**Rail track maintenance robot: product brief**

**Who needs it and why**
- Builders of track maintenance trains. Crews now drive and change rail screws by hand, in the open.
- They need a robot arm that hangs under the roof of a floorless wagon and works on the track below.
- 40 a year, built to order.

**What it must do**
- Carry 50 kg at the flange, tool included, with its centre of gravity up to 200 mm in front of the flange and 100 mm off its axis.
- Reach rail level with the tool pointing straight down, up to 1,100 mm each side of the track's centre, along 2.5 m of track per stop.
- Do so on curves, where the roof stands up to 170 mm off the track's centre, either way.
- Get to the next sleeper, 600 mm on, within 3 s.
- Swing at 150°/s or more; turn the tool at 200°/s or more.
- Return to a taught point within 0.5 mm.

**What it fits**
- M16 roof points, 2,760 mm above the rails: two rows along the track, 624 mm apart, each with a pair 80 mm apart at 1,080 mm before and behind the middle. The rows' midline lies 145 mm to one side of the track's centre.
- Tool flange to ISO 9409-1-100-6-M8, and a holder for 25 mm shanks to DIN 1835 B.
- 400 V three-phase; 2.5 kW on average.

**Limits and surroundings**
- At most 1,500 kg on the roof, control cabinet excluded.
- Ballast dust and spray: IP54.
- Cant of 150 mm on 1,500 mm; gradient of 40 per mille.
- Every axis holds when power fails. Safety to ISO 10218-1.
- Cables can be changed without taking the arm apart.

**The maker**
- A steel fabricator with a machine shop. The volume repays no permanent metal moulds or dies, and the shop can't finish tooth flanks after hardening.

## Design

## From roof to rail: how far must it reach?

The gantry I arrive at is 423 mm deep, so the arm's mounting face lies 2,337 mm above the rails. With the tool pointing down, the wrist centre stands 356 mm above the rail (175 hand, 27 plates, 154 end piece). That is 1,416 mm below a shoulder set 565 mm under the mounting face.

Links of 870 and 1,016 mm, with a 170 mm elbow offset, stretch to 1,900 mm. The wrist then reaches √(1,900² − 1,416²) + 150 ≈ 1,415 mm from the first axis. On a curve the farthest screw lies 1,100 + 170 = 1,270 mm aside.

| Choice | Taken | Alternative | Why it loses |
|---|---|---|---|
| Support | two-axis gantry | fixed arm | covers only 1.25 m of track; 2.5 m needs 2,310 mm of reach and about 3.4 kN·m at the shoulder |
| Gantry axes | along and across | along only | covers 2.27 m on a curve |
| Gantry drive | rack and pinion | driven wheels | at friction 0.1 on half the moving weight they push 0.5 kN; the gradient alone takes 0.4 |
| Wrist motors | behind the elbow | at the wrist | two of 3.85 kg, 1.03 m further out, add 78 N·m at J2 and bring cables across the wrist |
| Cables | through hollow J1 and J3 | loops outside | a full turn would sweep them round the arm |

Usable travel is 1,020 mm along and 412 mm across, 10 mm short of each buffer. The cross travel lies almost evenly about the track's centre, 205 mm to its shorter side. The worst screw is then 1,065 mm aside, and coverage is 2 × (√(1,415² − 1,065²) + 510) ≈ 2.88 m.

## Six axes against their loads

I estimate upper arm, elbow, forearm and wrist at 75, 85, 22 and 28 kg. Stretched out level, J2 holds 9.81 × (75×0.43 + 85×0.87 + 22×1.4 + 28×1.9 + 50×2.275) ≈ 2,980 N·m. With the tool down at the rail it holds at most about 2,200, with the elbow raised and on full cant.

| Axis | Holds, N·m | Rated / peak, N·m | Ratio | Speed |
|---|---|---|---|---|
| J1, on full cant | 340 | 2,300 / 5,500 | 3 × 40 | 175°/s |
| J2 | 2,980 | 3,020 / 6,500 | 135 | 175°/s |
| J3 | 1,090 | 1,230 / 3,000 | 3 × 43 | 175°/s |
| J4 | 200 | 230 / 540 | 2 × 45 | 250°/s |
| J5 | 200 | 230 / 480 | 2 × 45 | 250°/s |
| J6 | 49 | 150 / 320 | 2 × 31 | 355°/s |

J4 and J5 each hold 490 × 0.388 = 190 N·m of load, and I allow 10 for the wrist itself. The rating is standstill torque × ratio × 0.8; for J2, 28 × 135 × 0.8 = 3,020. Its motor turns at 3,940 of 4,000 rpm, so a higher ratio would cost speed. Cycloidal reducers with their own main bearings carry the links.

## Three shafts in one forearm

A short outer tube drives J4's reducer, which turns the whole forearm. A middle tube and an inner shaft carry J5 and J6 to mitre gears in the wrist. The forearm's neck is 73 mm across its flats and 56 inside; even without its corner ribs, 360 N·m of dead load bends it at about 14 MPa. Starts, stops and the flutes' notches have yet to be added and set against the casting's fatigue strength.

J6 passes five meshes before its reducer. The rear pair has 0.09 mm of backlash and the other four have 0.05: (0.09/48 + 2×0.05/21 + 2×0.05/18)/31 is 1.4 minutes of arc at the flange. This needs flanks honed after hardening, which goes to a gear shop. Shims on both sides of each mitre gear set contact and backlash.

## A gantry that can't rattle

At each corner, three rollers on eccentric studs grip a 16 mm flange: one carries, one guides on the edge, and a keeper below takes the arm's tilting. Polyurethane counter wheels also press up from below. I estimate up to 13 kN on a carrying roller, so the flanges are of 450 HB wear steel.

The slide runs on four size 30 guide blocks. With the arm turned toward a corner, J2's peak torque loads one block with 6,500 × √((1/1.2)² + (1/1.004)²) ≈ 8.4 kN, besides weight.

Each 106 N·m gearmotor drives an 88 mm pinion: 106/0.044 = 2.4 kN at 300 mm/s. Even with runways and payload counted in, 1,380 kg on full cant ask for 1.35 kN. The travel mesh is set by a shim, the slide's by an eccentric ring.

## Forty sets a year

| Pieces | Material | Process and what it asks |
|---|---|---|
| Base, turret, upper arm | ductile iron | sand cast, milled; 1.2° draft, 3 mm stock; both upper-arm seats in one clamping |
| Elbow housing, forearm, wrist housing, yoke, cable guide | aluminium A356 | sand cast, milled; walls within 3 mm of a gear are machined |
| Elbow nose, cheek, end piece, arm cap, motor shield, gear cover | aluminium 6061-T6 | turned, milled or laser cut |
| Gears | 16MnCr5 | turned, hobbed, case hardened, seats ground |
| J5 tube, J6 shaft | 42CrMo4 | turned ends, hardened tracks, ground straight |
| Cable sleeves, cartridge, tool flange | C45 | turned; sleeves' seal tracks hardened and ground |
| Racks | C45 | sawn, toothed, induction hardened; slots allow for growth |
| Shaped covers, clamps, fairlead | PA12 | powder printed |
| Grommets, stop pads | NBR | laser cut from sheet |
| Gantry | S355, wear-steel flanges | sawn, laser cut, welded, then seats milled |

Motors, reducers, mitre gears, bearings, rollers, guides, energy chains and buffers are bought. No made piece needs a permanent mould or die.

## Cables that twist and come out whole

Three 16 mm cables roll through an energy chain of 125 mm radius to keyed sockets on the base. Two trunks go on through J1, along the J2 axis beside its solid reducer, and through J3. Clamped at mid-range, they twist most at J1: 180° in 620 mm, or 290°/m, against 360 for the cable.

The power trunk's plug is 32 mm across. The signal trunk's, 26 mm, must pass beside the 16 mm power trunk and needs 42; the tightest round opening that they share is 46. A slit grommet, open clamps and a slotted fairlead go on afterwards.

## Building and servicing it

Weld, stress relieve and mill the gantry, then set rollers and racks. The wrist is built on the bench and slid onto the long shafts. The harness is drawn in from the connector panel, plugs first. Then the arm goes up, on two dowels and four M20 bolts, and gets its end piece. A pinned fixture under the base zeroes all six axes.

## Checked against the brief

- **50 kg at the stated offset:** met at the rail, where J2 holds at most about 2,200 of 3,020 N·m and the other axes no more than in the table. Stretched level it is to be tested: estimated link masses leave only 1%, so the links must be weighed first.
- **Coverage:** met with the present J1 stops, 2.88 m against 2.5 at the worst curve offset.
- **Next sleeper:** met, about 2.3 s against 3, with ramps of 1 m/s² that take at most 1,380 × 1.39 = 1.9 of 2.4 kN.
- **Speeds:** met, 175°/s against 150 for the swing and 355°/s against 200 for the tool.
- **0.5 mm return:** to be tested. J1's gear play alone gives 0.35/105/40 × 2,050 = 0.17 mm at full reach; the gantry's two meshes, 0.12 mm each, and the other axes' play must be added before release.
- **Mass:** not shown yet. I allowed 1,220 kg; the detailed steelwork points to about 1,330, or 1,380 of 1,500 with the payload. That is too close for an estimate, so it must be weighed.
- **Roof points, flange:** met, with pairs of 17.5 mm holes 80 mm apart, in rows 624 mm apart, at 1,080 mm each way; six M8 on 100 mm round a 63 mm pilot. **Shank:** met in size. A DIN 1835 B shank of this size has two flats, and with a single M12 screw the tool can drop. Two M18 × 2 screws, 24 and 49 mm from the mouth, each hold in 17.5 mm of thread; their grip in the aluminium end piece is to be tested.
- **400 V:** met, all eight motors are rated for it. **2.5 kW average and IP54:** to be tested.
- **Cant and gradient:** met, 1.35 kN at most against 2.4.
- **Holding without power:** met at the arm; J2's brake holds 60 × 135 = 8,100 N·m, and likewise J1's 4,200, J3's 2,840, J4's and J5's 360 and J6's 248, all above the table's loads. The gantry brakes are to be tested; neither needs to hold more than 1,350 × 0.044 = 59 N·m at its pinion.
- **Cable change:** the plugs pass every opening; reaching the J1 grommet through the connector panel's 124 × 104 mm window, with the arm in place, is to be tested.
- **ISO 10218-1:** missed at two axes, otherwise to be tested. The J1 and J2 stops take a run-in at 25°/s, not full speed. The safety-rated monitor must prevent that, yet the standard also wants mechanical stops that halt the loaded arm from full speed. Before release, stops, buffers and their seats must be resized to halt the loaded arm from 175°/s, (175/25)² = 49 times the energy. That may cost J1 some swing where the arm points along the track, so coverage must then be checked again. The model doesn't have this change yet: it still shows J1 and J2 stops, buffers and seats sized for 25°/s.

Trade-offs, the first two still open:

- J3 to J6 have no hard stops. With its brake lifted, J3 can overtwist the trunks; it needs a stop, which isn't in the model yet.
- A screwdriver that reacts with more than 150 N·m must brace itself on the rail; the buyer must be asked whether theirs can.
- The wrist's eight screws need a ball-end driver, and it is greased with J5 at 90°.

design.py (build123d, millimetres) builds the pieces and their assembly, and ends with product, the parts list, where each made piece names the folder of its shop programs. Part 1 of 6:

FILE: design.py
"""Track maintenance robot: a six-axis arm for 50 kg that hangs from a two-axis gantry under a wagon's roof.

Links are drawn with x along the link and z along the shoulder, elbow or wrist axis, toward the upper arm's side.
Turned pieces, motors and reducers are drawn about z.
"""
import math
from collections import namedtuple
from functools import cache

from build123d import *


Bolts = namedtuple("Bolts", "d length grip spots head", defaults=["ISO4762"])  # grip: from the joint face to the head
Teeth = namedtuple("Teeth", "module count z0 z1 backlash", defaults=[0.07])  # backlash: how much thinner a tooth is cut, in modules
Key = namedtuple("Key", "width sunk proud length sides", defaults=[("+X",)])
Round = namedtuple("Round", "outer inner grooves bore_grooves", defaults=[(), (), ()])  # rows of (diameter, from z, to z)
Servo = namedtuple("Servo", "side flange pilot bolts shaft shoulder tip key end_screw stack brake cap")
Reducer = namedtuple("Reducer", "carrier length bore case gap seat pilot spigot carrier_bolts case_bolts dowel rear_bolted")
StudRoller = namedtuple("StudRoller", "tread width collar collar_length thread length nut")
Chain = namedtuple("Chain", "width height cheek bar pitch radius bend upper lower cables bolts")  # bend: its centre; upper, lower: the straight runs; cables: (diameter, y)
Connector = namedtuple("Connector", "shell coding at")  # coding: the angle of a power connector's second key
Stop = namedtuple("Stop", "block bolts pad radius angle turn")
Cut = namedtuple("Cut", "kind plane spots d depth core lead outline", defaults=[0, 0, None])


def polar(radius, angle):
    return radius * math.cos(math.radians(angle)), radius * math.sin(math.radians(angle))


def circle_of(count, diameter):
    return tuple(polar(diameter / 2, (k + 0.5) * 360 / count) for k in range(count))


def grid_of(xs, ys):
    return tuple((x, y) for x in xs for y in ys)


def spigot(bore):
    """The diameter that slides into a pilot bore; it centres within 0.015."""
    return bore - 0.03


CENTRE = ((0, 0),)

# ---- Axes and pose
MOUNT_HEIGHT = 2336
SHOULDER = (150, -565)
UPPER_ARM, ELBOW_OFFSET, FOREARM, HAND = 870, 170, 1016, 175
SWING, UPPER_ARM_DOWN, FOREARM_DOWN, FOREARM_ROLL, FLANGE_ROLL = -12, 128, 43.5, -12, 11

# ---- Shop standards
DRAFT, STOCK, LEAD_IN, DRILL_POINT = 1.2, 3, 0.5, 140
EDGE_BREAK = 0.3  # on cut edges that a hand meets
DOWEL_POSITION, SPIGOT_POSITION = 0.02, 0.025  # the zones for dowel holes and recesses that work in pairs, and for a milled spigot
SKIM = 2  # what is milled off a seat after welding
PRESS = 0.01  # interference of a tight bearing seat; up to twice this round the larger outer rings
PITCH = {3: 0.5, 4: 0.7, 5: 0.8, 6: 1, 8: 1.25, 10: 1.5, 12: 1.75, 16: 2, 18: 2, 20: 2.5}  # 18 is the fine thread of shank screws
TAP_DRILL = {3: 2.5, 4: 3.3, 5: 4.2, 6: 5, 8: 6.8, 10: 8.5, 12: 10.2, 16: 14, 18: 16, 20: 17.5}
CLEARANCE = {3: 3.4, 4: 4.5, 5: 5.5, 6: 6.6, 8: 9, 10: 11, 12: 13.5, 16: 17.5, 20: 22}
HEAD = {3: 5.5, 4: 7, 5: 8.5, 6: 10, 8: 13, 10: 16, 12: 18, 16: 24, 20: 30}
HEX_KEY = {3: 2.5, 4: 3, 5: 4, 6: 5, 8: 6, 10: 8, 12: 10, 16: 14, 20: 17}
COUNTERBORE = {4: 8, 5: 10, 6: 11, 8: 15, 10: 18, 12: 20, 16: 26, 20: 40}
BEARINGS = {6801: (12, 21, 5), 6901: (12, 24, 6), 6806: (30, 42, 7), 6906: (30, 47, 9), 6808: (40, 52, 7), 6809: (45, 58, 7), 6816: (80, 100, 10), 6822: (110, 140, 16)}
NEEDLE_BEARING = (15, 21, 12)  # HK 1512
NEEDLE_SEAT = NEEDLE_BEARING[1] - 3 * PRESS  # a drawn cup is held by its fit
WASHERS = {"J4 carrier screw": (8.4, 16, 1.6), "Wrist screw": (6.4, 11, 1.6)}  # hardened, under heads that bear hard on aluminium
CORD, GLAND_DEPTH, GLAND_WIDTH, MILLED_GLAND = 2, 1.55, 2.8, 3  # O-rings, squeezed by 22 per cent
SPIGOT_O_RING = 67
SMALL_KEY, TUBE_KEY = Key(4, 2.5, 1.5, 14, ("+X", "-X")), Key(6, 3, 3, 14)  # DIN 6885; each hub of the J6 train has two

# ---- Motors, with catalogue flanges of 155, 130 and 80
BIG_SERVO = Servo(155, 16, 130, Bolts(10, 30, 16, circle_of(4, 165)), 32, 6, 58, Key(10, 5, 3, 40), Bolts(8, 20, 4, CENTRE), 140, 42, 30)
SHOULDER_SERVO = BIG_SERVO._replace(stack=170)
ELBOW_SERVO = Servo(130, 14, 110, Bolts(8, 30, 14, circle_of(4, 145)), 24, 6, 50, Key(8, 4, 3, 32), Bolts(8, 20, 4, CENTRE), 140, 45, 36)
WRIST_SERVO = Servo(80, 9, 70, Bolts(6, 20, 9, circle_of(4, 90)), 16, 4, 34, Key(5, 3, 2, 22), Bolts(5, 12, 3, CENTRE), 92, 28, 26)
SERVO_SPIGOT = 3
POWER_PLUG, SIGNAL_PLUG, PLUG_LENGTH, PLUG_NOSE, EARTH_PIN = 22, 14, 24, 8, 4

# ---- Reducers: the origin is on the carrier's face, the case begins "gap" and ends "seat" behind it
J1 = Reducer(240, 96, 100, 336, 26, 110, 268, 6, Bolts(12, 50, 27, circle_of(12, 200)), Bolts(16, 90, 67, circle_of(8, 300)), 10, False)
J2 = Reducer(230, 96, 48, 316, 10, 36, 268, 20, Bolts(12, 100, 83, circle_of(12, 190)), Bolts(12, 90, 68, circle_of(12, 294)), 10, True)
J3 = Reducer(160, 70, 80, 232, 8, 30, 180, 18, Bolts(10, 35, 18, circle_of(10, 124)), Bolts(10, 35, 11, circle_of(12, 208)), 10, False)
J4 = Reducer(112, 56, 60, 151, 5, 59, 120, 3, Bolts(8, 70, 58, circle_of(12, 90)), Bolts(6, 60, 47, circle_of(12, 137)), 6, False)
J5 = Reducer(100, 28, 36, 140, 6, 40, 72, 3, Bolts(6, 16, 7, circle_of(10, 78)), Bolts(6, 40, 27, circle_of(8, 124)), 6, False)
J6 = Reducer(80, 25, 20, 120, 5, 33, 46, 3, Bolts(6, 20, 9, circle_of(8, 48)), Bolts(6, 35, 21, circle_of(8, 102)), 6, False)
RECESS = 4  # depth of a carrier's pilot in its link
# The pilot centres a carrier, and a diamond pin in its link clocks it. The pin's head gives 0.125 each way along the radius.
DIAMOND_PLAY, DIAMOND_LAND, DIAMOND_FLANK = 0.05, 0.2, 30  # the head's play, the width of its lands in diameters, and the angle of its flanks
DIAMOND_PRESS = 0.02  # the shank's interference, H7/r6
DIAMOND_COLLAR, DIAMOND_RECESS = (2, 1.5), (3, 1.6)  # diameter over the pin's, and height: the collar seats in its recess, and the carrier covers it

# ---- Base: plans as (x0, x1, half width, depth under the mounting face)
BASE_FOOT, BASE_MIDDLE_PAD, BASE_LEFT_PAD, BASE_RIGHT_PAD = (-204, 290, 225, 28), (-72, 116, 225, 162), (-148, -50, 216, 136), (216, 290, 225, 136)
BASE_NECK, BASE_BATTERY_BOX, BASE_INDEX_LUG = (100, 250, 108, 158), (182, 309, 114, 192), (-22, 28, 178, 184)
BASE_NOSE = (-218, -105, 84, 152)
BASE_DRUM, BASE_DRUM_DEPTH, BASE_BOSS, BASE_WALL, BASE_DECK, J1_FACE = 392, 160, 262, 25, -135, -162
BASE_BOLTS = Bolts(20, 50, 25, grid_of((-173, 166), (-190, 190)))
BASE_DOWEL, BASE_DOWELS = 12, ((-185, -137), (185, 137))
BASE_SEAL_HALF = ((-199, 165), (-148, 165), (-148, 213), (140, 213), (140, 165), (196, 165), (196, 213), (281, 213), (281, 102), (297, 102))  # round the bolts
PANEL_AT, PANEL, PANEL_WINDOW, SHEET = (22, 219, -77), (164, 140), (124, 104), 3
PANEL_BOLTS = Bolts(5, 12, SHEET, grid_of((-75, 0, 75), (-63, 63)) + grid_of((-75, 75), (0,)))
# Power for J3 to J6, power for J1 and J2, and signals. Shell, second key and leading earth pin let each plug into its own socket only.
CONNECTORS, SOCKET_FLANGE = {"Arm": Connector(38, 100, (-33, -26)), "Base": Connector(38, 220, (0, 26)), "Signal": Connector(32, None, (33, -26))}, 50
SOCKET_BOLTS = Bolts(4, 8, SHEET, grid_of((-19, 19), (-19, 19)))
LID_AT, LID, LID_WINDOW = (303, 0, -100), (204, 156), (164, 116)
LID_BOLTS = Bolts(5, 12, SHEET, grid_of((-93, 0, 93), (-69, 69)) + grid_of((-93, 93), (0,)))
BOARD, BOARD_AT, BOARD_THICKNESS, STANDOFF, STANDOFF_HOLE = (60, 80), (46, 0), 1.6, 10, 4.2
BOARD_PLUGS = (-18, 18)
BOARD_BOLTS = Bolts(3, 6, BOARD_THICKNESS, grid_of((-25, 25), (-35, 35)))
BATTERY, BATTERY_AT = (62, 84, 30), (-40, 0)
BATTERY_BOLTS = Bolts(4, 12, SHEET, grid_of((0,), (-30, 30)))
# The mastering fixture is pinned and screwed under the battery box; the tool flange, brought to its gauges, zeroes all six axes.
FIXTURE_AT, FIXTURE_DOWELS, FIXTURE_BOLTS = (272, 0, -189), grid_of((0,), (-70, 70)), Bolts(8, 25, 15, grid_of((0,), (-45, 45)))

# ---- J1 stop: the turret's post carries a hardened pin, by its buffer, along a curved slot, and is stopped with it 2 degrees past each end of the full turn
# The post covers 35 of the buffer. The drive's peak torque presses on it with 25 kN, which bends the pin at 190 MPa.
J1_STOP_RADIUS, J1_STOP_ANGLE, J1_STOP_SEAT, J1_STOP_SWING = 219, 90, -159, 19
STOP_PLATE, STOP_PLATE_THICKNESS = (-105, 105, -32, 48), 50
STOP_PLATE_BOLTS, STOP_PLATE_DOWELS, STOP_DOWEL = Bolts(12, 50, 35, grid_of((-24, 0, 24), (35,))), grid_of((-48, 48), (35,)), 12
STOP_PIN, STOP_PIN_PLAY = Round(((36, 0.4, 6), (30, 6, 92)), (), ((28.6, 87, 88.6),)), 0.4
PIN_BUFFER = (29.6, 60, 36)

# ---- J1 drive
SLEEVE = Round(((70, -213, 0), (110, 0, 6)), ((60, -213, 6),), ((SPIGOT_O_RING, -20, -20 + GLAND_WIDTH),))
SLEEVE_BOLTS, SLEEVE_TRACK = Bolts(5, 16, 6, circle_of(4, 94)), (-213, -185)  # the seal's track is hardened and ground
HARNESS = {"power trunk": (16, -9, 14), "signal trunk": (12, 8, 17), "J1 power": (11, -17, -8), "J2 power": (11, 8, -14), "J1 signal": (6, -4, -21), "J2 signal": (6, 21, 0)}  # diameter, x, z of the turret
HARNESS_LEVELS = dict(zip(HARNESS, (-70, -70, -90, -60, -110, -50)))  # the height at which each crosses the base
# The grommet is slit, laid round the six plugged cables and squeezed into the top of the sleeve, with its holes in line with the turret's runs at the middle of J1.
# The three clamps are closed with J1, J2 and J3 each at the middle of its range, so the cables twist as far one way as the other:
# 180 degrees in 620 at J1, 113 degrees in 440 at J2 and 130 degrees in 860 at J3, which is 290 degrees a metre at most.
GROMMET_SQUEEZE, GROMMET_THICKNESS, GROMMET_SLIT, GROMMET_AT = 0.8, 8, 0.5, BASE_DECK - 3
TRUNKS = {"power trunk": -7, "signal trunk": 9}  # how far each lies aside, from the guide to the elbow's clamp
HARNESS_CLAMP, SADDLE_HEIGHT, CAP_HEIGHT, CLAMP_SQUEEZE = (24, 54), 44, 12, 0.4
HARNESS_CLAMP_BOLTS = Bolts(5, 60, SADDLE_HEIGHT + 6, grid_of((0,), (-21, 21)))
CENTRE_GEAR_TOP, CENTRE_TEETH, J1_PINION_TEETH = -280, Teeth(2.5, 84, -26, -6), Teeth(2.5, 28, 53, 75)
CENTRE_GEAR = Round(((110 + PRESS, -48, -31), (118, -31, -26), (215, -26, -6), (112, -6, 0)), ((76, -48, -3), (100, -3, 0)))
CENTRE_BOLTS = Bolts(5, 50, 39, circle_of(6, 89))
J1_PINION = Round(((52, 6, 53), (75, 53, 75)), ((32, 6, 59), (44, 59, 75)))
J1_MOTOR_ANGLE, J1_MOTOR_FACE = 145, -360
J1_MOTOR_AT = polar(CENTRE_TEETH.module * (CENTRE_TEETH.count + J1_PINION_TEETH.count) / 2, J1_MOTOR_ANGLE)
J1_BEARING_FLOOR, J1_SEAL, J1_SEAL_FLOOR = -327, (70, 90, 10), -340

# ---- Turret: corners are (x, y, radius), profiles (radius, height, corner radius)
TURRET_TOP = J1_FACE - J1.seat
TURRET_DRUM = ((0, -264, 0), (196, -264, 0), (196, -283, 3), (170, -287, 5), (170, -349, 11), (0, -349, 0))
TURRET_GEAR_ROOM = ((0, -231, 0), (116, -236, 4), (116, -309, 6), (32, -309, 0), (32, -392, 3), (0, -394, 0))
TURRET_PINION_ROOM = ((0, -282, 0), (43, -282, 3), (43, -345, 3), (0, -345, 0))
TURRET_FRONT = ((-62, -347, 8), (71, -347, 8), (71, -276, 8), (-62, -276, 8))
TURRET_GUIDE_PAD = ((-92, -356, 8), (-8, -356, 8), (-8, -320, 8), (-92, -320, 8))
TURRET_MOTOR_PAD = ((-197, -367, 8), (-34, -367, 8), (-34, -268, 8), (-197, -268, 8))
TURRET_LUG = ((173, -286, 6), (243, -286, 6), (243, -255, 6), (173, -255, 6))
TURRET_POST = ((198, -262, 4), (240, -262, 4), (240, -208, 2), (198, -208, 2))
TURRET_INDEX_PAD = ((126, -345, 7), (153, -345, 7), (153, -280, 7), (126, -280, 7))
TURRET_WALL = ((58, -300, 8), (*SHOULDER, 172), (219, -300, 8))
TURRET_RIBS = (76, 138)
J2_FACE, J2_MOTOR_FACE, TURRET_BACK, TURRET_CUP = 44, -86, -64, 264
# Lugs on the upper arm meet the J2 stops a degree past each end of the range. Each block stands on a hardened dowel, and its pad of 90 Shore A
# is squeezed to about half under the drive's peak torque, 29 kN in front and 35 kN at the back.
J2_STOP_SEAT = 11
FRONT_STOP = Stop((72, 28, 22), Bolts(12, 30, 10, grid_of((-23, 23), (0,))), (72, 20, 15), 226, 78, -13.5)
BACK_STOP = Stop((60, 28, 70), Bolts(12, 80, 57, grid_of((-17, 17), (0,))), (22, 64, 15), 189, 110, 108.5)

# ---- Cable guide
GUIDE_PLAN = ((-88, -348, 14), (-88, -392, 14), (-71, -426, -20), (1, -500, -20), (40, -518, 20), (*SHOULDER, 67), (-22, -348, 14))
GUIDE_TOP, GUIDE_BACK, GUIDE_RIM, GUIDE_WALL, GUIDE_HUB, GUIDE_HUB_END, GUIDE_BORE = -336, 200, 266, 8, 132, 168, 70
GUIDE_INLET, GUIDE_INLET_AT, GUIDE_FOOT_FACE = 52, (-21, -388), -350
GUIDE_CLAMP_AT, GUIDE_CLAMP_ANGLE, EDGE_BUSH_WALL = (92, -505, 212), -46, 3
GUIDE_FOOT = ((-92, -362, 4), (-8, -362, 4), (-8, -345, 4), (-92, -345, 4))
GUIDE_BOLTS = Bolts(8, 25, 8, ((-80, -122), (-80, -144), (-20, -122), (-20, -144)))
GUIDE_COVER_BOLTS = Bolts(5, 16, 5, ((-88, -348), (62, -423), (38, -519), (184, -605)))
GUIDE_CROWN = ((-125, 276, 0), (-38, 276, 0), (-22, 282, 0), (126, 282, 0), (230, 272, 0))
GUIDE_SKIRT = ((-102, -404, 3), (-102, -516, 8), (-30, -567, 4), (-27, -530, 3), (24, -526, 3), (24, -492, 3), (-60, -400, 3))

# ---- Upper arm
ARM_PARTING, ARM_HUB, ARM_DISH, ARM_DISH_FLOOR, ARM_WALL = 100, 316, 286, 78, 15
ARM_HALF, ARM_TOP, ARM_MOUTH, ARM_MOUTH_RIM, J3_FACE = 86, 166, (108, 282, 54), 138, 100
ARM_FLARE = ((0, 0, ARM_HUB / 2), (305, -145, -60), (560, -76, 8), (560, 76, 8), (305, 145, -60))
ARM_BEAM = ((112, -74, 12), (668, -386, -300), (UPPER_ARM, 0, 122), (668, 386, -300), (112, 74, 12))
ARM_BELLY = ((290, 37), (545, 97))
ARM_CREASE = (675, 758, 4)  # the x of a crease in the outer face, the x of the cap's edge, and how far the face falls between them
ARM_WINDOW, ARM_WINDOW_X, ARM_ROOM_END = (62, 76, 22), 724, 772  # for the core, and for the hand that feeds the trunks
ARM_CLAMP_AT, TRUNK_LEVEL = (245, 0, 62), 138
ARM_THROAT, ARM_THROAT_X, ARM_LANE = (36, 52, 11), 780, (40, 6)  # the trunks' way from the arm's hollow to the J3 axis
FAIRLEAD_EYE, FAIRLEAD_SLOT, FAIRLEAD_LIP, FAIRLEAD_PLAY = (32, 17), 16, 4, 0.3
ARM_BACK_LUG, ARM_BACK_LUG_ANGLE = (166, 200, -15, 15), -50
ARM_RIB_ANGLE, ARM_LUG = 119, ((168, 62, 6), (286, 62, 6), (286, 120, 6), (168, 81, 6))
ARM_COVER_TOP, ARM_COVER_HALF, PRINT_WALL = 165, 71, 4
ARM_COVER_BOLTS = Bolts(5, 30, 21, grid_of((150, 264), (-62, 62)))
ARM_CAP = ((758, -91, 6), (UPPER_ARM, 0, 119), (835, 108, 6), (758, 64, 6))
ARM_CAP_THICKNESS, ARM_END_DISH, ARM_END_FLOOR = 6, 176, 134
ARM_CAP_BOLTS = Bolts(5, 16, ARM_CAP_THICKNESS, circle_of(6, 204), "ISO10642")

# ---- Elbow
ELBOW_BARREL, ELBOW_BACK, J3_MOTOR_FACE, ELBOW_SIDE, CASE_CLEARING = 244, -7, -26, 88, 292
ELBOW_TRAY = ((-128, -112, 10), (-60, -60, 10), (-62, 96, 10), (-120, 156, 32), (-169, 84, 10), (-190, -37, 12))
ELBOW_TRAY_ROOM = ((-131, -92, 6), (-128, -30, 6), (-126, 60, 6), (-160, 72, 6), (-178, -32, 6))
ELBOW_TRAY_STEP = ((-163, 88, 6), (-98, 88, 6), (-76, 116, 6), (-102, 174, 6), (-136, 166, 20))
ELBOW_LUG = ((20, 90, 8), (110, 20, 8), (149, 70, 8), (139, 163, 8), (72, 171, 8))
ELBOW_WEB = ((0, 0, 8), (24, -112, 8), (70, -150, 8), (147, -120, 8), (136, 50, 8))
GEARBOX_REAR, GEARBOX_FRONT, GEARBOX_Y, GEARBOX_BACK = 56, 148, (-281, -96), -112
GEARBOX_ROOM, GEARBOX_ROOM_X = ((-58, 42, 34), (-58, -42, 36), (26, -66, 31), (0, 0, 53)), (68, 135)
SHAFT_END_ROOM = (36, 65)  # diameter, and the x of its floor, milled behind the J6 shaft
HOOD = ((-131, -95, 8), (-108, -245, 12), (-62, -281, 12), (144, -283, 6), (136, -184, 10), (146, -153, 6), (70, -131, 40), (0, -158, 120), (-80, -134, 120))
HOOD_BOLTS = Bolts(5, 12, 5, ((70, -180), (110, -190), (70, -270), (125, -270)), "ISO10642")
BREAKOUT, BREAKOUT_AT, BREAKOUT_PITCH = (30, 90, 78), (-167, -8), 14
BREAKOUT_BOLTS = Bolts(5, 12, 4, grid_of((0,), (-53, 53)))
TRUNK_CONNECTORS, TRUNK_SOCKET_LENGTH = {"power trunk": Connector(30, 160, -13), "signal trunk": Connector(24, None, 18)}, 10
ELBOW_CLAMP_X = -66

# ---- J3 drive: as at J1, the motor stands beside the axis and the trunks pass through a sleeve in the hollow reducer, where they only twist
J3_GEAR_TEETH, J3_PINION_TEETH = Teeth(2, 78, 8, 24), Teeth(2, 26, 33, 51)
J3_GEAR = Round(((80 + PRESS, -8, 2), (85, 2, 8), (160, 8, 24)), ((60, -8, 21), (80, 21, 24)))
J3_GEAR_BOLTS = Bolts(4, 40, 29, circle_of(6, 70))
J3_PINION = Round(((40, 6, 33), (56, 33, 51)), ((24, 6, 51),))
J3_MOTOR_ANGLE = 90
J3_MOTOR_AT = polar(J3_GEAR_TEETH.module * (J3_GEAR_TEETH.count + J3_PINION_TEETH.count) / 2, J3_MOTOR_ANGLE)
J3_GEAR_ROOM, J3_PINION_ROOM, J3_SCREW_ROOM = (172, 2), (64, 30), (24, 39)  # diameter, and the height of the floor or roof
J3_BACK_BOSS, J3_PINION_BOSS = 140, (92, 51)
J3_BEARING_FLOOR, J3_SEAL, J3_SEAL_FLOOR = -8, (55, 70, 8), -22
J3_SLEEVE_SEAT, J3_SLEEVE_O_RING = 113, 52
J3_SLEEVE = Round(((55, -139, 0), (80, 0, 4)), ((48, -139, 4),), ((J3_SLEEVE_O_RING, -8, -8 + GLAND_WIDTH),))
J3_SLEEVE_BOLTS, J3_SLEEVE_TRACK = Bolts(4, 10, 4, circle_of(4, 70)), (-139, -115)

# ---- Wrist gear train, with z measured along the forearm from the elbow axis
WRIST_MODULE, WRIST_PINION, WRIST_WHEEL = 1.5, 32, 64
WRIST_CENTRES = WRIST_MODULE * (WRIST_PINION + WRIST_WHEEL) / 2
WRIST_MOTOR_ANGLE = {4: -67, 5: -144, 6: 144}
# Five meshes lie ahead of the J6 reducer. The rear pair runs with 0.09 of backlash and the other four with 0.05: 1.4 minutes of arc at the flange.
# A gear shop hones their flanks after hardening
CLOSE_MESH, FINE_MESH = 0.03, 0.0125
WHEEL_TEETH = {4: Teeth(WRIST_MODULE, WRIST_WHEEL, 118, 130), 5: Teeth(WRIST_MODULE, WRIST_WHEEL, 96, 108), 6: Teeth(WRIST_MODULE, WRIST_WHEEL, 72, 84, CLOSE_MESH)}
PINION_TEETH = {axis: t._replace(count=WRIST_PINION, z0=t.z0 - GEARBOX_REAR - 1, z1=t.z1 - GEARBOX_REAR + 1) for axis, t in WHEEL_TEETH.items()}
PINIONS = {4: Round(((30, 4, 61), (51, 61, 75)), ((16, 4, 35), (23, 35, 75))),
           5: Round(((30, 4, 39), (51, 39, 53)), ((16, 4, 35), (23, 35, 53))),
           6: Round(((30, 4, 15), (51, 15, 29), (30, 29, 35)), ((16, 4, 35),))}
J6_WHEEL = Round(((99, 72, 84), (28, 84, 89), (17, 89, 94), (14.5, 94, 96)), ((12, 72, 96),))
J5_WHEEL = Round(((99, 96, 108), (46, 108, 115), (33.5, 115, 118)), ((30, 96, 118),))
# The J5 tube is located at its front alone, by two bearings between the cartridge's shoulder and a snap ring. Its rear bearing slides in the J4 tube, 2 each way.
J4_TUBE = Round(((99, 118, 130), (49, 130, 146), (45 + PRESS, 146, 244)), ((42 + PRESS, 118, 127), (34, 127, 244)), ((43.8, 160, 161.6),))
J5_TUBE = Round(((30, 92, 125), (32, 125, 948), (30, 948, 990)), ((21 - PRESS, 92, 101), (19, 101, 936), (NEEDLE_SEAT, 936, 990)), ((28.6, 94.4, 96), (28.6, 986, 987.6)), ((21.7, 94.9, 96),))
J6_SHAFT = Round(((12, 69, 101), (15, 101, 987), (12, 987, 1005)), (), ((11.5, 70.9, 72), (11.5, 1002, 1003.1)))
J6_NEEDLES = (936, 974)  # two needle bearings hold the bevel square; the rear ball bearing takes its thrust
NEEDLE_SPACER = Round(((20.8, J6_NEEDLES[0] + NEEDLE_BEARING[2], J6_NEEDLES[1]),), ((17, J6_NEEDLES[0] + NEEDLE_BEARING[2], J6_NEEDLES[1]),))
J5_TRACK, J6_TRACK = (850, 875), (930, 986)  # hardened under the seal and the needles; both shafts are ground straight from end to end
J4_KEYS, J5_KEYS, J6_KEYS = (230,), (106, 976), (81, 994.5)
NOSE = Round(((spigot(112), 144, 148), (188, 148, 215)), ((58 - 2 * PRESS, 144, 160), (54, 160, 211), (112, 211, 215)))
NOSE_BOLTS, J4_FACE = Bolts(8, 55, 42, circle_of(12, 168)), 211  # both faces of the nose stay shut up to 4700 Nm; the forearm brings 2900 at most
NOSE_FLATS, NOSE_FLATS_FROM, NOSE_MARK, NOSE_PORT = ((90, -36, 36), (72, 53, 75)), 163, (5, 6, 200), (30, 91, 174)  # flats (x, from y, to y) beside a rib; the mastering hole; the plug's seat (diameter, y, z)

# ---- Forearm
FOREARM_ROOT, FOREARM_END, FOREARM_FLANGE, FOREARM_FLATS = J4_FACE + J4.seat, 872, 20, 73
FOREARM_FLUTE = (76, 62, 7)  # four flutes let the wrist screws in, and leave a rib on each corner of the neck
FOREARM_SKIN = ((0, 264, 0), (74.5, 267, 0), (74.5, 328, 4), (60, 331, 6), (58, 742, 6), (36, 786, 0), (36, 849, 0), (55, 850, 0), (55, 875, 0), (0, 877, 0))
FOREARM_ROOM = ((0, 208, 0), (50, 210, 3), (50, 730, 20), (28, 776, 20), (28, 930, 3), (0, 932, 0))
FOREARM_NECK = ((40.5, 0, 0), (39.3, 39.5, 4), (-39.3, 39.5, 4), (-40.5, 0, 0), (-39.3, -39.5, 4), (39.3, -39.5, 4))
FOREARM_BOSS = ((716, -40, 4), (722, -73, 4), (744, -73, 4), (762, -40, 4))
WRIST_BOLTS = Bolts(6, 35, FOREARM_FLANGE + WASHERS["Wrist screw"][2], circle_of(8, 96))
CARTRIDGE = Round(((spigot(62), 858, 872), (spigot(70), 872, 886), (60, 886, 970)), ((47, 858, 866), (42, 866, 948), (47 - 2 * PRESS, 948, 970)),
                  ((SPIGOT_O_RING, 878, 878 + GLAND_WIDTH),), ((48.2, 966, 967.6),))
J5_TUBE_SEAL = (32, 47, 7)

# ---- Wrist, from the point where J4, J5 and J6 meet
HEAD_NECK = ((0, -149, 0), (55, -147, 0), (55, -123, 3), (42, -121, 3), (42, -5, 0), (0, -5, 0))
HEAD_BARREL = ((0, -51, 0), (71, -51, 0), (71, -35, 2), (46, -29, 3), (46, 42, 5), (23, 45, 0), (23, 70, 0), (0, 72, 0))
# Every wall within 3 of a gear is machined; the cored ones stand further off.
HEAD_NECK_ROOM = ((0, -186, 0), (31, -184, 3), (31, -56, 0), (37, -44, 0), (37, -19, 3), (0, -19, 0))
HEAD_BARREL_ROOM = ((0, -86, 0), (32, -84, 3), (32, 22, 3), (8, 22, 3), (8, 90, 2), (0, 91, 0))
HEAD_CHAMBER, HEAD_NECK_BORE, BEVEL_ROOF = 71, (68, 86), 26
HEAD_SHOULDER, JOURNAL_TOP, J5_FACE, J6_FACE = 45, 68, -86, 153
# Mitre gears, with the circlip's and the shoulder's distance from the apex. A shim behind each gear is chosen to set contact and backlash, and one before it takes up the rest.
J5_BEVEL, J6_BEVEL, SHIM = Teeth(2, 32, 30, 50, FINE_MESH), Teeth(2, 18, 14, 29, FINE_MESH), 0.5
BEVEL_SHIMS = {5: (30, 35, SHIM), 6: (12, 15, SHIM)}
SPUR_TEETH = Teeth(2, 21, 71, 83, FINE_MESH)
IDLER_X = SPUR_TEETH.module * SPUR_TEETH.count
LAY_X = 2 * IDLER_X
GEAR_SHAFT = Round(((12 + PRESS, 11, 64), (15, 64, 71), (46, 71, 83)), (), ((11.5, 12.9, 14),))
IDLER = Round(((46, 71, 83),), ((NEEDLE_SEAT, 71, 83),))  # runs on a needle bearing right under its teeth
IDLER_PIN, IDLER_WASHER = Round(((16 + 3 * PRESS, 52, 68), (26, 68, 70.9), (15, 70.9, 93.5)), (), ((14.3, 84.1, 85.2),)), (15.1, 28, 1)
SPACER = Round(((23.9, 35, 58),), ((20, 35, 58),))
# A gear shaft is pressed in against a tube anvil under the lower inner ring; the inner spacer backs the upper one, so no ball takes the force.
INNER_SPACER = Round(((15.5, 35, 38), (19, 38, 55), (15.5, 55, 58)), ((12.1, 35, 58),))  # its belly keeps it in line until the shaft enters
GEAR_SHAFT_KEYS, LOWER_BEARING, UPPER_BEARING = (21.5,), 29, 58
# The yoke's bearing lies between a shoulder and a snap ring, and floats on its journal; the J5 reducer locates the wrist.
YOKE_BEARING, YOKE_SHOULDER, YOKE_RING_GROOVE, YOKE_SEAL, YOKE_SEAL_FLOOR = 57, 49, (53.2, 1.6), (45, 55, 7), 55
SEAL_SLEEVE = Round(((YOKE_SEAL[0], HEAD_SHOULDER, 56),), ((40 - 2 * PRESS, HEAD_SHOULDER, 56),))
GEAR_CASE = ((-70, -17, 8), (-42, -49, 10), (80, -49, 10), (117, -16, 8), (117, 16, 8), (80, 49, 10), (-42, 49, 10), (-70, 17, 8))
GEAR_CASE_ROOM, GEAR_CASE_Z, YOKE_PARTING = ((-18, 0, 32), (LAY_X, 0, 25.5)), (47, 94), 52
YOKE_BLOCK = ((57, -7, 6), (97, -61, 6), (126, -61, 5), (126, 61, 5), (97, 61, 6), (57, 7, 6))
YOKE_LEG = ((73, -26, 6), (96, -56, 6), (125.5, -56, 5), (125.5, 56, 5), (96, 56, 6), (73, 26, 6))
YOKE_RECESS, YOKE_RECESS_AT = (20, 44, 7), (105, 57)  # on each side, round a grease plug
GEAR_COVER_BOLTS = Bolts(4, 16, 6, ((-58, 0), (-34, -38), (-34, 38), (22, -39), (22, 39), (80, -37), (80, 37)), "ISO10642")
CHEEK, CHEEK_Z, CHEEK_ROOM = ((0, 0, 82), (112, -46, 8), (112, 46, 8)), (-100, -66), 145
CHEEK_BOLTS, CHEEK_DOWELS = Bolts(8, 40, 25, grid_of((91,), (-30, 30)) + grid_of((108,), (-41, 41))), grid_of((110,), (-24, 24))
# The lay shaft's chamber is bored from the cheek's face, in line with the shaft, so ram, pliers and puller reach its bevel gear. A cap shuts it.
LAY_CHAMBER, SEALING_CAP, SEALING_CAP_SEAT, J6_CHAMBER = 41, (42, 7), -21, (42, 90)  # the J6 input's chamber: diameter, and the x of its floor

# ---- Tool flange, ISO 9409-1-100-6-M8, and end piece
FLANGE = Round(((125, 150, HAND),), ((80, 150, J6_FACE), (20, J6_FACE, 169), (63, 169, HAND)), ((121, 163, 166),))
TOOL_CIRCLE, TOOL_DOWEL = 100, 8
TOOL_PLATE, ADAPTER_THICKNESS, END_PLATE_THICKNESS = 126, 15, 12
TOOL_BOLTS = Bolts(8, 35, ADAPTER_THICKNESS + 6, circle_of(6, TOOL_CIRCLE))
ADAPTER_SPIGOT, TOOL_DOWEL_LENGTH, CENTRE_DOWEL = 5, 30, (10, 40)  # one dowel clocks both plates, the other centres plates and end piece
END_PLATE = ((-66, -63, 4), (30, -63, 6), (30, -124, 12), (60, -124, 12), (63, -63, 6), (63, 64, 4), (-66, 64, 4))
END_PLATE_EYE = (45, -108)
END_PIECE_SIDE, END_PIECE_CORNER, END_PIECE_BODY, END_PIECE_NOSE, END_PIECE_LENGTH = 70, 9, 142, 54, 154
END_PIECE_FLUTE = (42, 148, 5)  # runs out over the nose, so both shank screws start on its floor
END_PIECE_SOCKET, LOCK_SCREW, LOCK_SCREW_AT = (25, 60), (18, 20), (105, 130)  # for a 25 shank with two flats, DIN 1835 B: 49 and 24 from the mouth
END_PIECE_BOLTS = Bolts(10, 25, END_PLATE_THICKNESS, grid_of((-21, 21), (-21, 21)), "ISO10642")

# ---- Gantry, from the middle of the bridge at the height of the arm's mounting face
BRIDGE_X, BRIDGE_HALF, BRIDGE_FACE, BEAM, BEAM_WALL, BEAM_BOTTOM = -35, 600, 392, 120, 8, 122
RUNWAY_LENGTH, RUNWAY_INNER, RUNWAY_BOTTOM = 2400, 232, 285  # a length of the wagon's runway
# The two runways and their ties are one weldment, on which undersides, treads, outer edges and the rack's seat are milled.
# The rollers run on the flanges themselves, which are of weldable wear steel.
# Runway, bridge and slide are stress relieved before milling: the runway by vibration, so its flanges stay hard.
RUNWAY_FLANGE, RUNWAY_TREAD, RUNWAY_UNDERSIDE, RUNWAY_BOX = (220 - SKIM, 20 - SKIM), 28, 135, (160, 120, 8)
RUNWAY_TIE, RUNWAY_TIE_X, RACK_PAD = (80, 80, 6), 1150, (10 - SKIM, 20)
VENT, RUNWAY_VENTS = 6, grid_of(range(-1000, 1001, 400), (-74,))  # for the laps and hollows that welding shuts
FASCIA = ((-600, 122, 3), (600, 122, 3), (600, 242, 3), (294, 242, 0), (294, 270, 3), (200, 270, 6), (158, 238, 6), (-158, 238, 6), (-200, 270, 6), (-294, 270, 3), (-294, 242, 0), (-600, 242, 3))
FASCIA_THICKNESS, FASCIA_HOLES = 8, grid_of((-562, -516, -470, 470, 516, 562), (156, 182, 208))
FASCIA_RIM, FASCIA_RIM_X, FASCIA_RIM_WIDTH, FASCIA_RIM_THICKNESS = (168, 120), 516, 10, 6
DOUBLER, DOUBLER_THICKNESS = ((-205, 130, 4), (205, 130, 4), (238, 180, 2), (-238, 180, 2)), 20
BUFFER, BUFFER_X, BUFFER_HEIGHT, BUFFER_STUD = (52, 140), 267, 146, 12  # they meet posts that hang from the runways, inboard of the wheel boxes
BUFFER_POST, BUFFER_POST_BOLTS = (100, 40, 168), Bolts(12, 120, 104, grid_of((-32, 32), (0,)))
BUFFER_STUD_LENGTH = 12
BUFFER_PLATE, BUFFER_PLATE_THICKNESS, BUFFER_WASHER = (-25, 25, 122, 268), 12, (8.4, 24, 2)
BUFFER_BOLTS = Bolts(8, 25, BUFFER_PLATE_THICKNESS + BUFFER_WASHER[2], grid_of((0,), (186, 252)), "ISO4017")
WHEEL_X, WHEEL, WHEEL_BOX, WHEEL_BOX_Z = 355, (160, 70), (120, 200, 8), (146, 254)
TYRE_SQUEEZE, KEEPER_PRELOAD = 0.3, 0.03
AXLE = Round(((spigot(25), -65, 60), (36, 60, 72)), (), ((23.9, -61.5, -60.2),))
HANGER, HANGER_X = (120, 112, 20), 455
# At each corner three rollers grip the flange: one carries, one guides on its edge, and a keeper under it takes the arm's tilting moment.
# Their eccentric collars are turned until no play is left, and locked by the nuts.
ROLLER, KEEPER, ROLLER_PITCH = StudRoller(52, 24, 24, 18, 20, 41, (30, 18)), StudRoller(35, 18, 20, 12, 16, 32.5, (24, 8)), 1.5  # NUKRE 52 and NUKRE 35
GUIDE_LUG, GUIDE_LUG_HEIGHT, SIDE_ROLLER_Y = ((0, 60, 0), (20, 60, 0), (20, 45.5, 0), (60, 45.5, 0), (60, 130, 6), (0, 130, 6)), 306, 102
HANGER_RIB, HANGER_RIB_THICKNESS = ((0, 0, 0), (70, 0, 0), (58, 46, 6), (137, 46, 3), (137, 104, 3), (0, 104, 0)), 15
HANGER_RIBS_Y = (-38, 38)
RACK_MODULE, RACK_GAPS, RACK_WIDTH, RACK_BACK, RACK_BAR, RACK_BAR_Y = 4, 95, 25, -26, 20, -362
RACK_LENGTH, RACK_HOLE_HEIGHT = 1180, -16
RACK_BOLTS = Bolts(8, 30, 16, grid_of(range(-550, 551, 220), (RACK_HOLE_HEIGHT,)))
RACK_DOWEL, RACK_DOWELS, RACK_DROP = (8, 32), grid_of((-480, -220, 220, 480), (RACK_HOLE_HEIGHT,)), 2  # the slide's rack hangs clear of the raw beam
# A rack grows in hardening: one dowel fixes it lengthwise, and the others hold its height in slots.
RACK_ANCHOR, RACK_SLOT = RACK_DOWELS[1], (RACK_DOWEL[0] + 0.03, 0.5)  # a slot's width, and its play each way
# Both meshes run with 0.12 of backlash. The racks' dowel holes and the gearmotors' seats are machined after welding, together with the tracks.
# What error is left is set out: at the travel drive by the shim under its foot, at the slide's by turning the eccentric ring round its spigot.
MOTOR_PAD, MOTOR_PAD_X, MOTOR_SHIM, MOTOR_DOWEL, MOTOR_DOWELS = (80, 110, 12 - SKIM), 54, 1, (8, 24), grid_of((59,), (-46, 46))
SLIDE_SPIGOT, ECCENTRIC_THROW, WRENCH_HOLES = (65, 57, 6), 0.3, (4, 5, grid_of((0,), (-37, 37)))
ECCENTRIC_RING = Round(((spigot(84), 0, 7), (90, 7, 9.9)), ((62, 0, 9.9),))
DRIVE_TEETH, DRIVE_PINION, DRIVE_KEY = Teeth(RACK_MODULE, 22, 13, 36, 0.015), Round(((54, 2, 13), (96, 13, 36)), ((32, 2, 32), (46, 32, 36))), Key(10, 5, 3, 28)
RAIL, RAIL_Y, GUIDE_BLOCK, GUIDE_HEIGHT = (1160, 28, 26), 300, (98, 90, 36), 42  # size 30 profile rail, which outlasts the buffers' stroke
RAIL_BOLTS = Bolts(8, 25, 15, grid_of(range(-560, 561, 80), (0,)))
RAIL_PAD, DATUM = (1180, 40, 25), 3  # seats of rails and blocks are milled after welding, each beside a datum edge
BLOCK_BOLTS = Bolts(8, 20, 10, grid_of((-26, 26), (-36, 36)))
SLIDE_PLATE = ((-115, -402, 0), (20, -402, 0), (20, -342, 0), (572, -342, 0), (572, 402, 4), (-115, 402, 4), (-115, 290, 20), (-430, 290, 20), (-430, -290, 20), (-115, -290, 20))
SLIDE_THICKNESS, SLIDE_SEAT_HALF = 25, 235  # the arm's seat is milled across the underside after welding, and left unpainted
SLIDE_TOP = SLIDE_THICKNESS - STOCK
SLIDE_BEAM, SLIDE_BEAMS_X, SLIDE_BEAM_ENDS, SLIDE_RIB_Y = (80, 40), (-72, 430), (-346, 390), 205  # two ribs of the same bar lie over the base's bolts
SLIDE_WINDOWS = ((-310, 0, 150, 440), (170, 320, 360, 70))
SLIDE_FRONT = ((-262, -18, 6), (572, -18, 14), (572, 108, 4), (548, 108, 4), (540, 66, 30), (450, 20, 60), (-88, 20, 3), (-88, 108, 4), (-262, 108, 6))
SLIDE_FRONT_THICKNESS, SLIDE_DRIVE_X = 12, -170
SLIDE_MOTOR_BOLTS = Bolts(8, 25, 16, grid_of((-66, 66), (-44, 44)))
TRAVEL_MOTOR_BOLTS = Bolts(8, 30, 14 + MOTOR_SHIM, grid_of((40, 78), (-46, 46)))
TRAVEL_AXIS_HEIGHT, TRAVEL, CROSS_TRAVEL = 300, 520, (-395, 37)
BRIDGE_AT = 25 * math.pi * RACK_MODULE  # from the middle of the runway
END_STOP, END_STOP_Y, END_STOP_BOLTS = (50, 96), 356, Bolts(8, 90, 79, grid_of((-15, 15), (-15, 15)))  # beside the rear rail
STOP_BUFFER, STOP_BUFFER_STUD, STOP_BUFFER_AT = (40, 30), 8, 76
LOOP_WALL, LOOP_WALL_THICKNESS = (-88, 572, SLIDE_TOP, 98), 4

# ---- Energy chains of the slide: each cable rolls at 8 diameters, or nearly
TRUNK, LEADS, LEAD_BUSH, LEAD_HOLES_X = 16, (6, 6, 4), 12, (-135, -160, -185)  # a gearmotor has leads for motor, brake and encoder
TRUNK_CHAIN = Chain(80, 36, 8, 5, 46, 125, (75, -SLIDE_RIB_Y, 205), 200, 20, ((TRUNK, -22), (TRUNK, 0), (TRUNK, 22)), Bolts(5, 45, 36, grid_of((0,), (-11, 11))))
MOTOR_CHAIN = Chain(20, 16, 1.8, 2.5, 20, 48, (315, RACK_BAR_Y, 46), 325, 150, ((LEADS[0], -5), (LEADS[1], 5)), Bolts(3, 40, 32, grid_of((-6, 6), (0,))))
ENCODER_CHAIN = MOTOR_CHAIN._replace(radius=32, bend=(188, RACK_BAR_Y, 46), upper=198, lower=23, cables=((LEADS[2], -5),))  # rolls inside the motor's chain
CHAIN_CLAMP, CHAIN_BRACKET, BRACKET_CHEEK = 24, 56, 1.5  # a clamp grips the cables at each end; at the moving one two cheeks reach the last link
CHAIN_TROUGH, CHAIN_TROUGH_X = (60, 30, 6), (SLIDE_PLATE[2][0], SLIDE_PLATE[3][0])
CHAIN_ARM = (120, 10, 40)  # leg, wall and length of the angle that holds the fixed end
INLET, INLET_Y, INLET_BOLTS = (360, 110, 110), -70, Bolts(6, 20, 10, grid_of((-168, 168), (-40, 40)))
INLET_ENTRIES, ENTRY_FRAME = 92, (84, 30, 17)  # how far the cables leave from the box's back, and the split frame that seals the three thick ones
GLAND, GLAND_PITCH = (15, 16), 25  # M12: across flats, and length
TRAVEL_TERMINALS, SLIDE_TERMINALS = (154, 237, 22, 109), (-228, -156, -52, 28)


# ======== Sketches and features

WAYS = {"+X": (1, 0, 0), "-X": (-1, 0, 0), "+Y": (0, 1, 0), "-Y": (0, -1, 0), "+Z": (0, 0, 1), "-Z": (0, 0, -1)}


def side(way, x=0, y=0, z=0):
    """The plane through a point that looks along an axis."""
    return Plane((x, y, z), WAYS["+Y" if "X" in way else "+X"], WAYS[way])


def flipped(plane):
    return Plane(plane.origin, plane.x_dir, -plane.z_dir)


def linked(bends):
    """A face bounded by arcs (three points) and sharp corners (one point), with straight lines between them."""
    edges = []
    for bend, following in zip(bends, bends[1:] + bends[:1]):
        if len(bend) == 3:
            edges.append(Edge.make_three_point_arc(*bend))
        if (bend[-1] - following[0]).length > 1e-6:
            edges.append(Edge.make_line(bend[-1], following[0]))
    face = Face(Wire(edges))
    return face if face.normal_at().Z > 0 else linked([bend[::-1] for bend in bends[::-1]])


def rounded(corners):
    """A polygon through (x, y, corner radius)."""
    points, bends = [Vector(x, y) for x, y, _ in corners], []
    for k, (point, (_, _, radius)) in enumerate(zip(points, corners)):
        back, on = (points[k - 1] - point).normalized(), (points[(k + 1) % len(points)] - point).normalized()
        if radius:
            half = math.radians(back.get_angle(on)) / 2
            leg, rise = radius / math.tan(half), radius / math.sin(half) - radius
            bends.append([point + back * leg, point + (back + on).normalized() * rise, point + on * leg])
        else:
            bends.append([point])
    return linked(bends)


def wrapped(circles, inset=0):
    """The outline of a band laid counter-clockwise round circles (x, y, radius); it passes inside those of negative radius."""
    circles, normals, bends = [(x, y, r - inset) for x, y, r in circles], [], []
    for (x0, y0, r0), (x1, y1, r1) in zip(circles, circles[1:] + circles[:1]):
        normals.append(math.degrees(math.atan2(y1 - y0, x1 - x0) - math.acos((r0 - r1) / math.hypot(x1 - x0, y1 - y0))))
    for k, (x, y, radius) in enumerate(circles):
        turn = (normals[k] - normals[k - 1]) % math.copysign(360, radius)
        bends.append([Vector(x, y) + Vector(*polar(radius, normals[k - 1] + turn * share)) for share in (0, 0.5, 1)])
    return linked(bends)


def oblong(x0, x1, y0, y1, radius=0):
    return rounded([(x0, y0, radius), (x1, y0, radius), (x1, y1, radius), (x0, y1, radius)])


def centred(width, height, radius=0, x=0, y=0):
    return oblong(x - width / 2, x + width / 2, y - height / 2, y + height / 2, radius)


def disc(diameter, x=0, y=0):
    return Face(Wire.make_circle(diameter / 2, Plane((x, y, 0))))


def prism(sketch, z0, z1, plane=Plane.XY, mode=Mode.ADD):
    extrude(plane.offset(z0) * sketch, z1 - z0, dir=plane.z_dir, mode=mode)

def spun(profile, plane=Plane.XY, mode=Mode.ADD):
    """Revolves a profile of (radius, height, corner radius) about the plane's normal."""
    revolve(plane * (Plane.XZ * rounded(profile)), Axis(plane.origin, plane.z_dir), mode=mode)


def ring(outside, inside, z0, z1, plane=Plane.XY, mode=Mode.ADD):
    spun([(inside / 2, z0, 0), (outside / 2, z0, 0), (outside / 2, z1, 0), (inside / 2, z1, 0)], plane, mode)


def drafted(sketch, z0, z1, parting=0, edge=3, mode=Mode.ADD):
    """A cast lump from z0 to z1: the sketch at the parting, drawn in toward both ends, with rounded end edges."""
    for end in (z0, z1):
        if end != parting:
            plane = side("+Z" if end > parting else "-Z", z=parting)
            face = plane * (sketch if end > parting else -sketch.mirror(Plane.XZ))
            face = face if face.normal_at().dot(plane.z_dir) > 0 else -face
            half = extrude(face, abs(end - parting), taper=DRAFT, mode=Mode.PRIVATE).solid()
            rim = half.faces().sort_by(Axis(plane.origin, plane.z_dir))[-1].edges()
            add(half.fillet(edge, rim) if edge else half, mode=mode)


def draft_end(plane, radius):
    """Gives the flat end of a drum its draft, from a ridge along the plane's x axis."""
    fall = radius * math.tan(math.radians(DRAFT)) + 0.2
    roof = rounded([(-radius, -fall, 0), (0, -0.2, 0), (radius, -fall, 0), (radius, 5, 0), (-radius, 5, 0)])
    prism(roof, -radius, radius, Plane(plane.origin, plane.y_dir, plane.x_dir), Mode.SUBTRACT)


def steps_profile(rows, outward, lead=LEAD_IN):
    """Corners of a stepped diameter, with a lead-in on each projecting edge."""
    corners = []
    for k, (d, z0, z1) in enumerate(rows):
        for z, inward, other in ((z0, 1, k - 1), (z1, -1, k + 1)):
            projects = not 0 <= other < len(rows) or (d - rows[other][0]) * outward > 0
            edge = [(d / 2 - outward * lead, z), (d / 2, z + inward * lead)] if projects else [(d / 2, z)]
            corners += edge[::inward]
    return corners


def turned(shape, plane=Plane.XY):
    inside = steps_profile(shape.inner, -1) if shape.inner else [(0, shape.outer[0][1]), (0, shape.outer[-1][2])]
    spun([(r, z, 0) for r, z in steps_profile(shape.outer, 1) + inside[::-1]], plane)
    for d, z0, z1 in shape.grooves:
        ring(d + 6, d, z0, z1, plane, Mode.SUBTRACT)
    for d, z0, z1 in shape.bore_grooves:
        ring(d, 0, z0, z1, plane, Mode.SUBTRACT)


def flank(module, count, backlash):
    """(radius, half the tooth's angle) from root to tip of a 20 degree involute."""
    pitch, pressure = module * count / 2, math.radians(20)
    base, root, tip = pitch * math.cos(pressure), pitch - 1.25 * module, pitch + module
    low = max(base, root + 0.3 * module)

    def half(radius):
        roll = math.acos(min(base / radius, 1))
        return math.degrees((math.pi * module / 2 - backlash) / (2 * pitch) + math.tan(pressure) - pressure - math.tan(roll) + roll)

    return [(root, half(low) + math.degrees(0.22 * module / root)), (root + 0.3 * module, half(low)), *((r, half(r)) for r in (low, (2 * low + tip) / 3, tip))]


def gear_outline(teeth):
    """A spur gear with a tooth on +x."""
    step, rows, bends = 360 / teeth.count, flank(teeth.module, teeth.count, teeth.backlash * teeth.module), []
    for k in range(teeth.count):
        rising, falling = ([Vector(*polar(r, k * step + way * a)) for r, a in rows] for way in (-1, 1))
        bends += [rising[:1], rising[1:2], rising[2:], falling[:1:-1], falling[1:2], falling[:1]]
    return linked(bends)


def keyway_reach(bore, key):
    return bore / 2 + key.proud + 0.3


def cut_keyway(bore, key, z0, z1):
    for way in key.sides:
        prism(oblong(0, WAYS[way][0] * keyway_reach(bore, key), -key.width / 2, key.width / 2), z0, z1, mode=Mode.SUBTRACT)


def key_plane(shaft, way, z):
    return side(way, z=z).offset(shaft / 2)


def key_outline(key):
    return wrapped([(0, way * (key.length - key.width) / 2, key.width / 2) for way in (-1, 1)])


# Machined features. Each starts on a plane that looks toward the tool, and goes "depth" into the piece.

def faced(plane, x0, x1, y0, y1, stock=2 * STOCK + 1):
    return [Cut("face", plane.offset(stock), CENTRE, 0, stock, outline=oblong(x0, x1, y0, y1))]


def seat(plane, d, depth, core=0, lead=LEAD_IN, spots=CENTRE):
    """A round recess; core is the diameter that is already open."""
    return [Cut("seat", plane, spots, d, depth, core, lead)]


def lead_in(plane, d):
    """The chamfer on a bore that was cut from its other end."""
    return [Cut("lead_in", plane, CENTRE, d, 2 * LEAD_IN, d, LEAD_IN)]


def bore_groove(plane, d, width, bore):
    return [Cut("groove", plane, CENTRE, d, width, bore)]


def spot_face(plane, d, stock, core=0):
    return seat(plane.offset(stock), d, stock, core, 0)


def pocket(plane, outline, depth, cutter):
    return [Cut("pocket", plane, CENTRE, cutter, depth, outline=outline)]


def gland(plane, outline):
    """An O-ring groove along an outline."""
    return [Cut("gland", plane, CENTRE, MILLED_GLAND, GLAND_DEPTH, outline=outline)]


def drilled(plane, d, depth, spots=CENTRE):
    return [Cut("drill", plane, spots, d, depth)]


def reamed(plane, d, depth, spots=CENTRE):
    return [Cut("ream", plane, spots, d, depth)]


def threaded(plane, d, depth, spots=CENTRE):
    return [Cut("tap", plane, spots, d, depth)]


def tapped(plane, bolts, through=0):
    return threaded(plane, bolts.d, math.ceil(max(bolts.length - bolts.grip, through + 0.5) + 2 * PITCH[bolts.d]), bolts.spots)


def cleared(plane, bolts, sunk=0, washer=None):
    """Clearance holes over a joint face, countersunk or with counterbores "sunk" deep; a washer is part of the grip."""
    grip, counterbore = (bolts.grip - washer[2], washer[1] + 1) if washer else (bolts.grip, COUNTERBORE.get(bolts.d))
    top = plane.offset(grip + sunk)
    cuts = [Cut("counterbore", top, bolts.spots, counterbore, sunk)] if sunk else []
    cuts += drilled(top, CLEARANCE[bolts.d], grip + sunk + 1, bolts.spots)
    return cuts + [Cut("countersink", top, bolts.spots, 2.24 * bolts.d, 1.12 * bolts.d)] * (bolts.head == "ISO10642")


def key_seats(d, key, heights):
    return [cut for way in key.sides for z in heights for cut in pocket(key_plane(d, way, z), key_outline(key), key.sunk, key.width - 1)]


def pilot_hole(cut):
    """Diameter and depth of the drill that goes ahead of a tap or reamer."""
    if cut.kind == "tap":
        return TAP_DRILL[cut.d], cut.depth + 2 * PITCH[cut.d]
    return (cut.d - 0.2, cut.depth + 1) if cut.kind == "ream" else (cut.d, cut.depth)


def cut_profile(cut):
    r, (d, deep) = cut.d / 2, pilot_hole(cut)
    point = [(d / 2, -deep), (0, -deep - d / 2 / math.tan(math.radians(DRILL_POINT / 2)))]
    if cut.kind == "journal":
        return [(r - cut.lead, 0), (cut.core / 2, 0), (cut.core / 2, -cut.depth), (r, -cut.depth), (r, -cut.lead)]
    mouth = [(0, 0), (r + cut.lead, 0), (r, -cut.lead)] if cut.lead else [(0, 0), (r, 0)]
    if cut.kind in ("tap", "ream"):
        return mouth + [(r, -cut.depth), (d / 2, -cut.depth)] + point
    return mouth + {"drill": point, "countersink": [(0, -cut.depth)]}.get(cut.kind, [(r, -cut.depth), (0, -cut.depth)])


def machine(cuts):
    """Takes the cuts from the piece in hand: faces and seats one by one, then all holes."""
    holes = []
    for cut in cuts:
        if cut.kind == "gland":
            outer, inner = (cut.outline.outer_wire().offset_2d(way * cut.d / 2) for way in (1, -1))
            room = Solid.extrude(Face(outer, [inner]), (0, 0, -cut.depth))
        elif cut.outline:
            room = Solid.extrude(cut.outline, (0, 0, -cut.depth))
        else:
            room = Solid.revolve(Plane.XZ * rounded([(r, z, 0) for r, z in cut_profile(cut)]), 360, Axis.Z)
        rooms = [cut.plane.location * Pos(x, y) * room for x, y in cut.spots]
        if cut.kind in ("face", "seat", "lead_in", "pocket", "journal"):
            add(rooms, mode=Mode.SUBTRACT)
        else:
            holes += rooms
    if holes:
        add(holes, mode=Mode.SUBTRACT)


def threads_of(cuts):
    return [{"male": False, "d": cut.d, "pitch": PITCH[cut.d], "from": list(cut.plane.from_local_coords((x, y, 0))), "to": list(cut.plane.from_local_coords((x, y, -cut.depth)))}
            for cut in cuts if cut.kind == "tap" for x, y in cut.spots]


def plate(outline, thickness, openings=(), cuts=()):
    with BuildPart() as piece:
        prism(outline, 0, thickness)
        for opening in openings:
            prism(opening, 0, thickness, mode=Mode.SUBTRACT)
        machine(cuts)
    return piece.part


def machined(blank, cuts):
    with BuildPart() as piece:
        add(blank)
        machine(cuts)
    return piece.part


def slit_holes(cables):
    """A grommet's holes (diameter, x, y, the angle of the slit that leads out of it)."""
    return [opening for d, x, y, angle in cables for opening in (disc(d, x, y), Pos(x, y) * Rot(0, 0, angle) * oblong(0, 30, -GROMMET_SLIT / 2, GROMMET_SLIT / 2))]


def holes_for(bolts, x0=0, y0=0):
    return [disc(CLEARANCE[bolts.d], x0 + x, y0 + y) for x, y in bolts.spots]


def lathe_piece(shape, teeth=None, key=None, cuts=()):
    """A turned piece with its teeth, the keyway of its smallest bore, and its holes and key seats."""
    with BuildPart() as piece:
        rim = teeth.module * (teeth.count - 4) if teeth else 0
        turned(shape._replace(outer=[(rim if teeth and z0 == teeth.z0 else d, z0, z1) for d, z0, z1 in shape.outer]))
        if key:
            bore, z0, z1 = min(shape.inner)
            cut_keyway(bore, key, z0, z1)
        machine(cuts)
        if teeth:
            prism(Face(gear_outline(teeth).outer_wire(), [Wire.make_circle(rim / 2 - 1)]), teeth.z0, teeth.z1)
    return piece.part


def dowel_spot(reducer):
    return ((math.hypot(*reducer.carrier_bolts.spots[0]), 0),)


def dowel_hole(plane, reducer):
    return reamed(plane, reducer.dowel, reducer.dowel + 0.5, dowel_spot(reducer))


def pin_seat(plane, reducer):
    """A link's hole for the diamond pin, counterbored for its collar."""
    return [Cut("counterbore", plane, dowel_spot(reducer), reducer.dowel + DIAMOND_RECESS[0], DIAMOND_RECESS[1]), *dowel_hole(plane, reducer)]


# ======== Base

PANEL_FACE, LID_FACE = side("+Y", *PANEL_AT), side("+X", *LID_AT)
J1_STOP_FACE, FIXTURE_FACE = side("-Z", *polar(J1_STOP_RADIUS, J1_STOP_ANGLE), J1_STOP_SEAT), side("-Z", *FIXTURE_AT)
BASE_SEAL = rounded([(x, -way * y, 7) for way in (1, -1) for x, y in BASE_SEAL_HALF[::way]])
PANEL_SEAL, LID_SEAL = (centred(width + 9, height + 9, 15) for width, height in (PANEL_WINDOW, LID_WINDOW))
BASE_CUTS = [
    *faced(side("+Z"), BASE_NOSE[0] - 5, BASE_BATTERY_BOX[1] + 5, -BASE_FOOT[2] - 5, BASE_FOOT[2] + 5),
    *gland(side("+Z"), BASE_SEAL),
    *reamed(side("+Z"), BASE_DOWEL, BASE_DOWEL + 0.5, BASE_DOWELS),
    *spot_face(side("+Z", z=BASE_DECK), 230, 2 * STOCK, 56),
    *seat(side("+Z", z=BASE_DECK), SLEEVE.outer[0][0] + 0.1, 36, 56, 1),
    *tapped(side("+Z", z=BASE_DECK), SLEEVE_BOLTS),
    *pocket(side("+Z", z=1), oblong(BASE_NOSE[0] - 32, BASE_NOSE[0] + 2, -50, 50, 11), 28, 20),  # flat where the gate is dressed off
    *spot_face(side("-Z", z=J1_FACE - RECESS), BASE_BOSS + 6, 2 * STOCK, 56),
    *seat(side("-Z", z=J1_FACE - RECESS), J1.carrier, RECESS, 56),
    *drilled(side("-Z", z=J1_FACE), CLEARANCE[J1.carrier_bolts.d], J1.carrier_bolts.grip + 1, J1.carrier_bolts.spots),
    *pin_seat(side("-Z", z=J1_FACE), J1),
    cleared(side("-Z"), BASE_BOLTS, 5)[0],
    *pocket(J1_STOP_FACE.offset(STOCK + 1), oblong(STOP_PLATE[0] - 12, STOP_PLATE[1] + 24, -18, STOP_PLATE[3] + 2, 11), STOCK + 1, 20),
    *tapped(J1_STOP_FACE, STOP_PLATE_BOLTS),
    *reamed(J1_STOP_FACE, STOP_DOWEL, STOP_DOWEL + 0.5, STOP_PLATE_DOWELS),
    *faced(FIXTURE_FACE, -96, 42, -118, 118, STOCK + 1),
    *reamed(FIXTURE_FACE, 8, 10, FIXTURE_DOWELS),
    *tapped(FIXTURE_FACE, FIXTURE_BOLTS),
    *drilled(side("+Z"), CLEARANCE[BASE_BOLTS.d], BASE_FOOT[3] + 1, BASE_BOLTS.spots),
    *faced(PANEL_FACE, -100, 100, -86, 86),
    *gland(PANEL_FACE, PANEL_SEAL),
    *tapped(PANEL_FACE, PANEL_BOLTS),
    *faced(LID_FACE, -118, 118, -108, 106, 8),
    *gland(LID_FACE, LID_SEAL),
    *tapped(LID_FACE, LID_BOLTS),
]
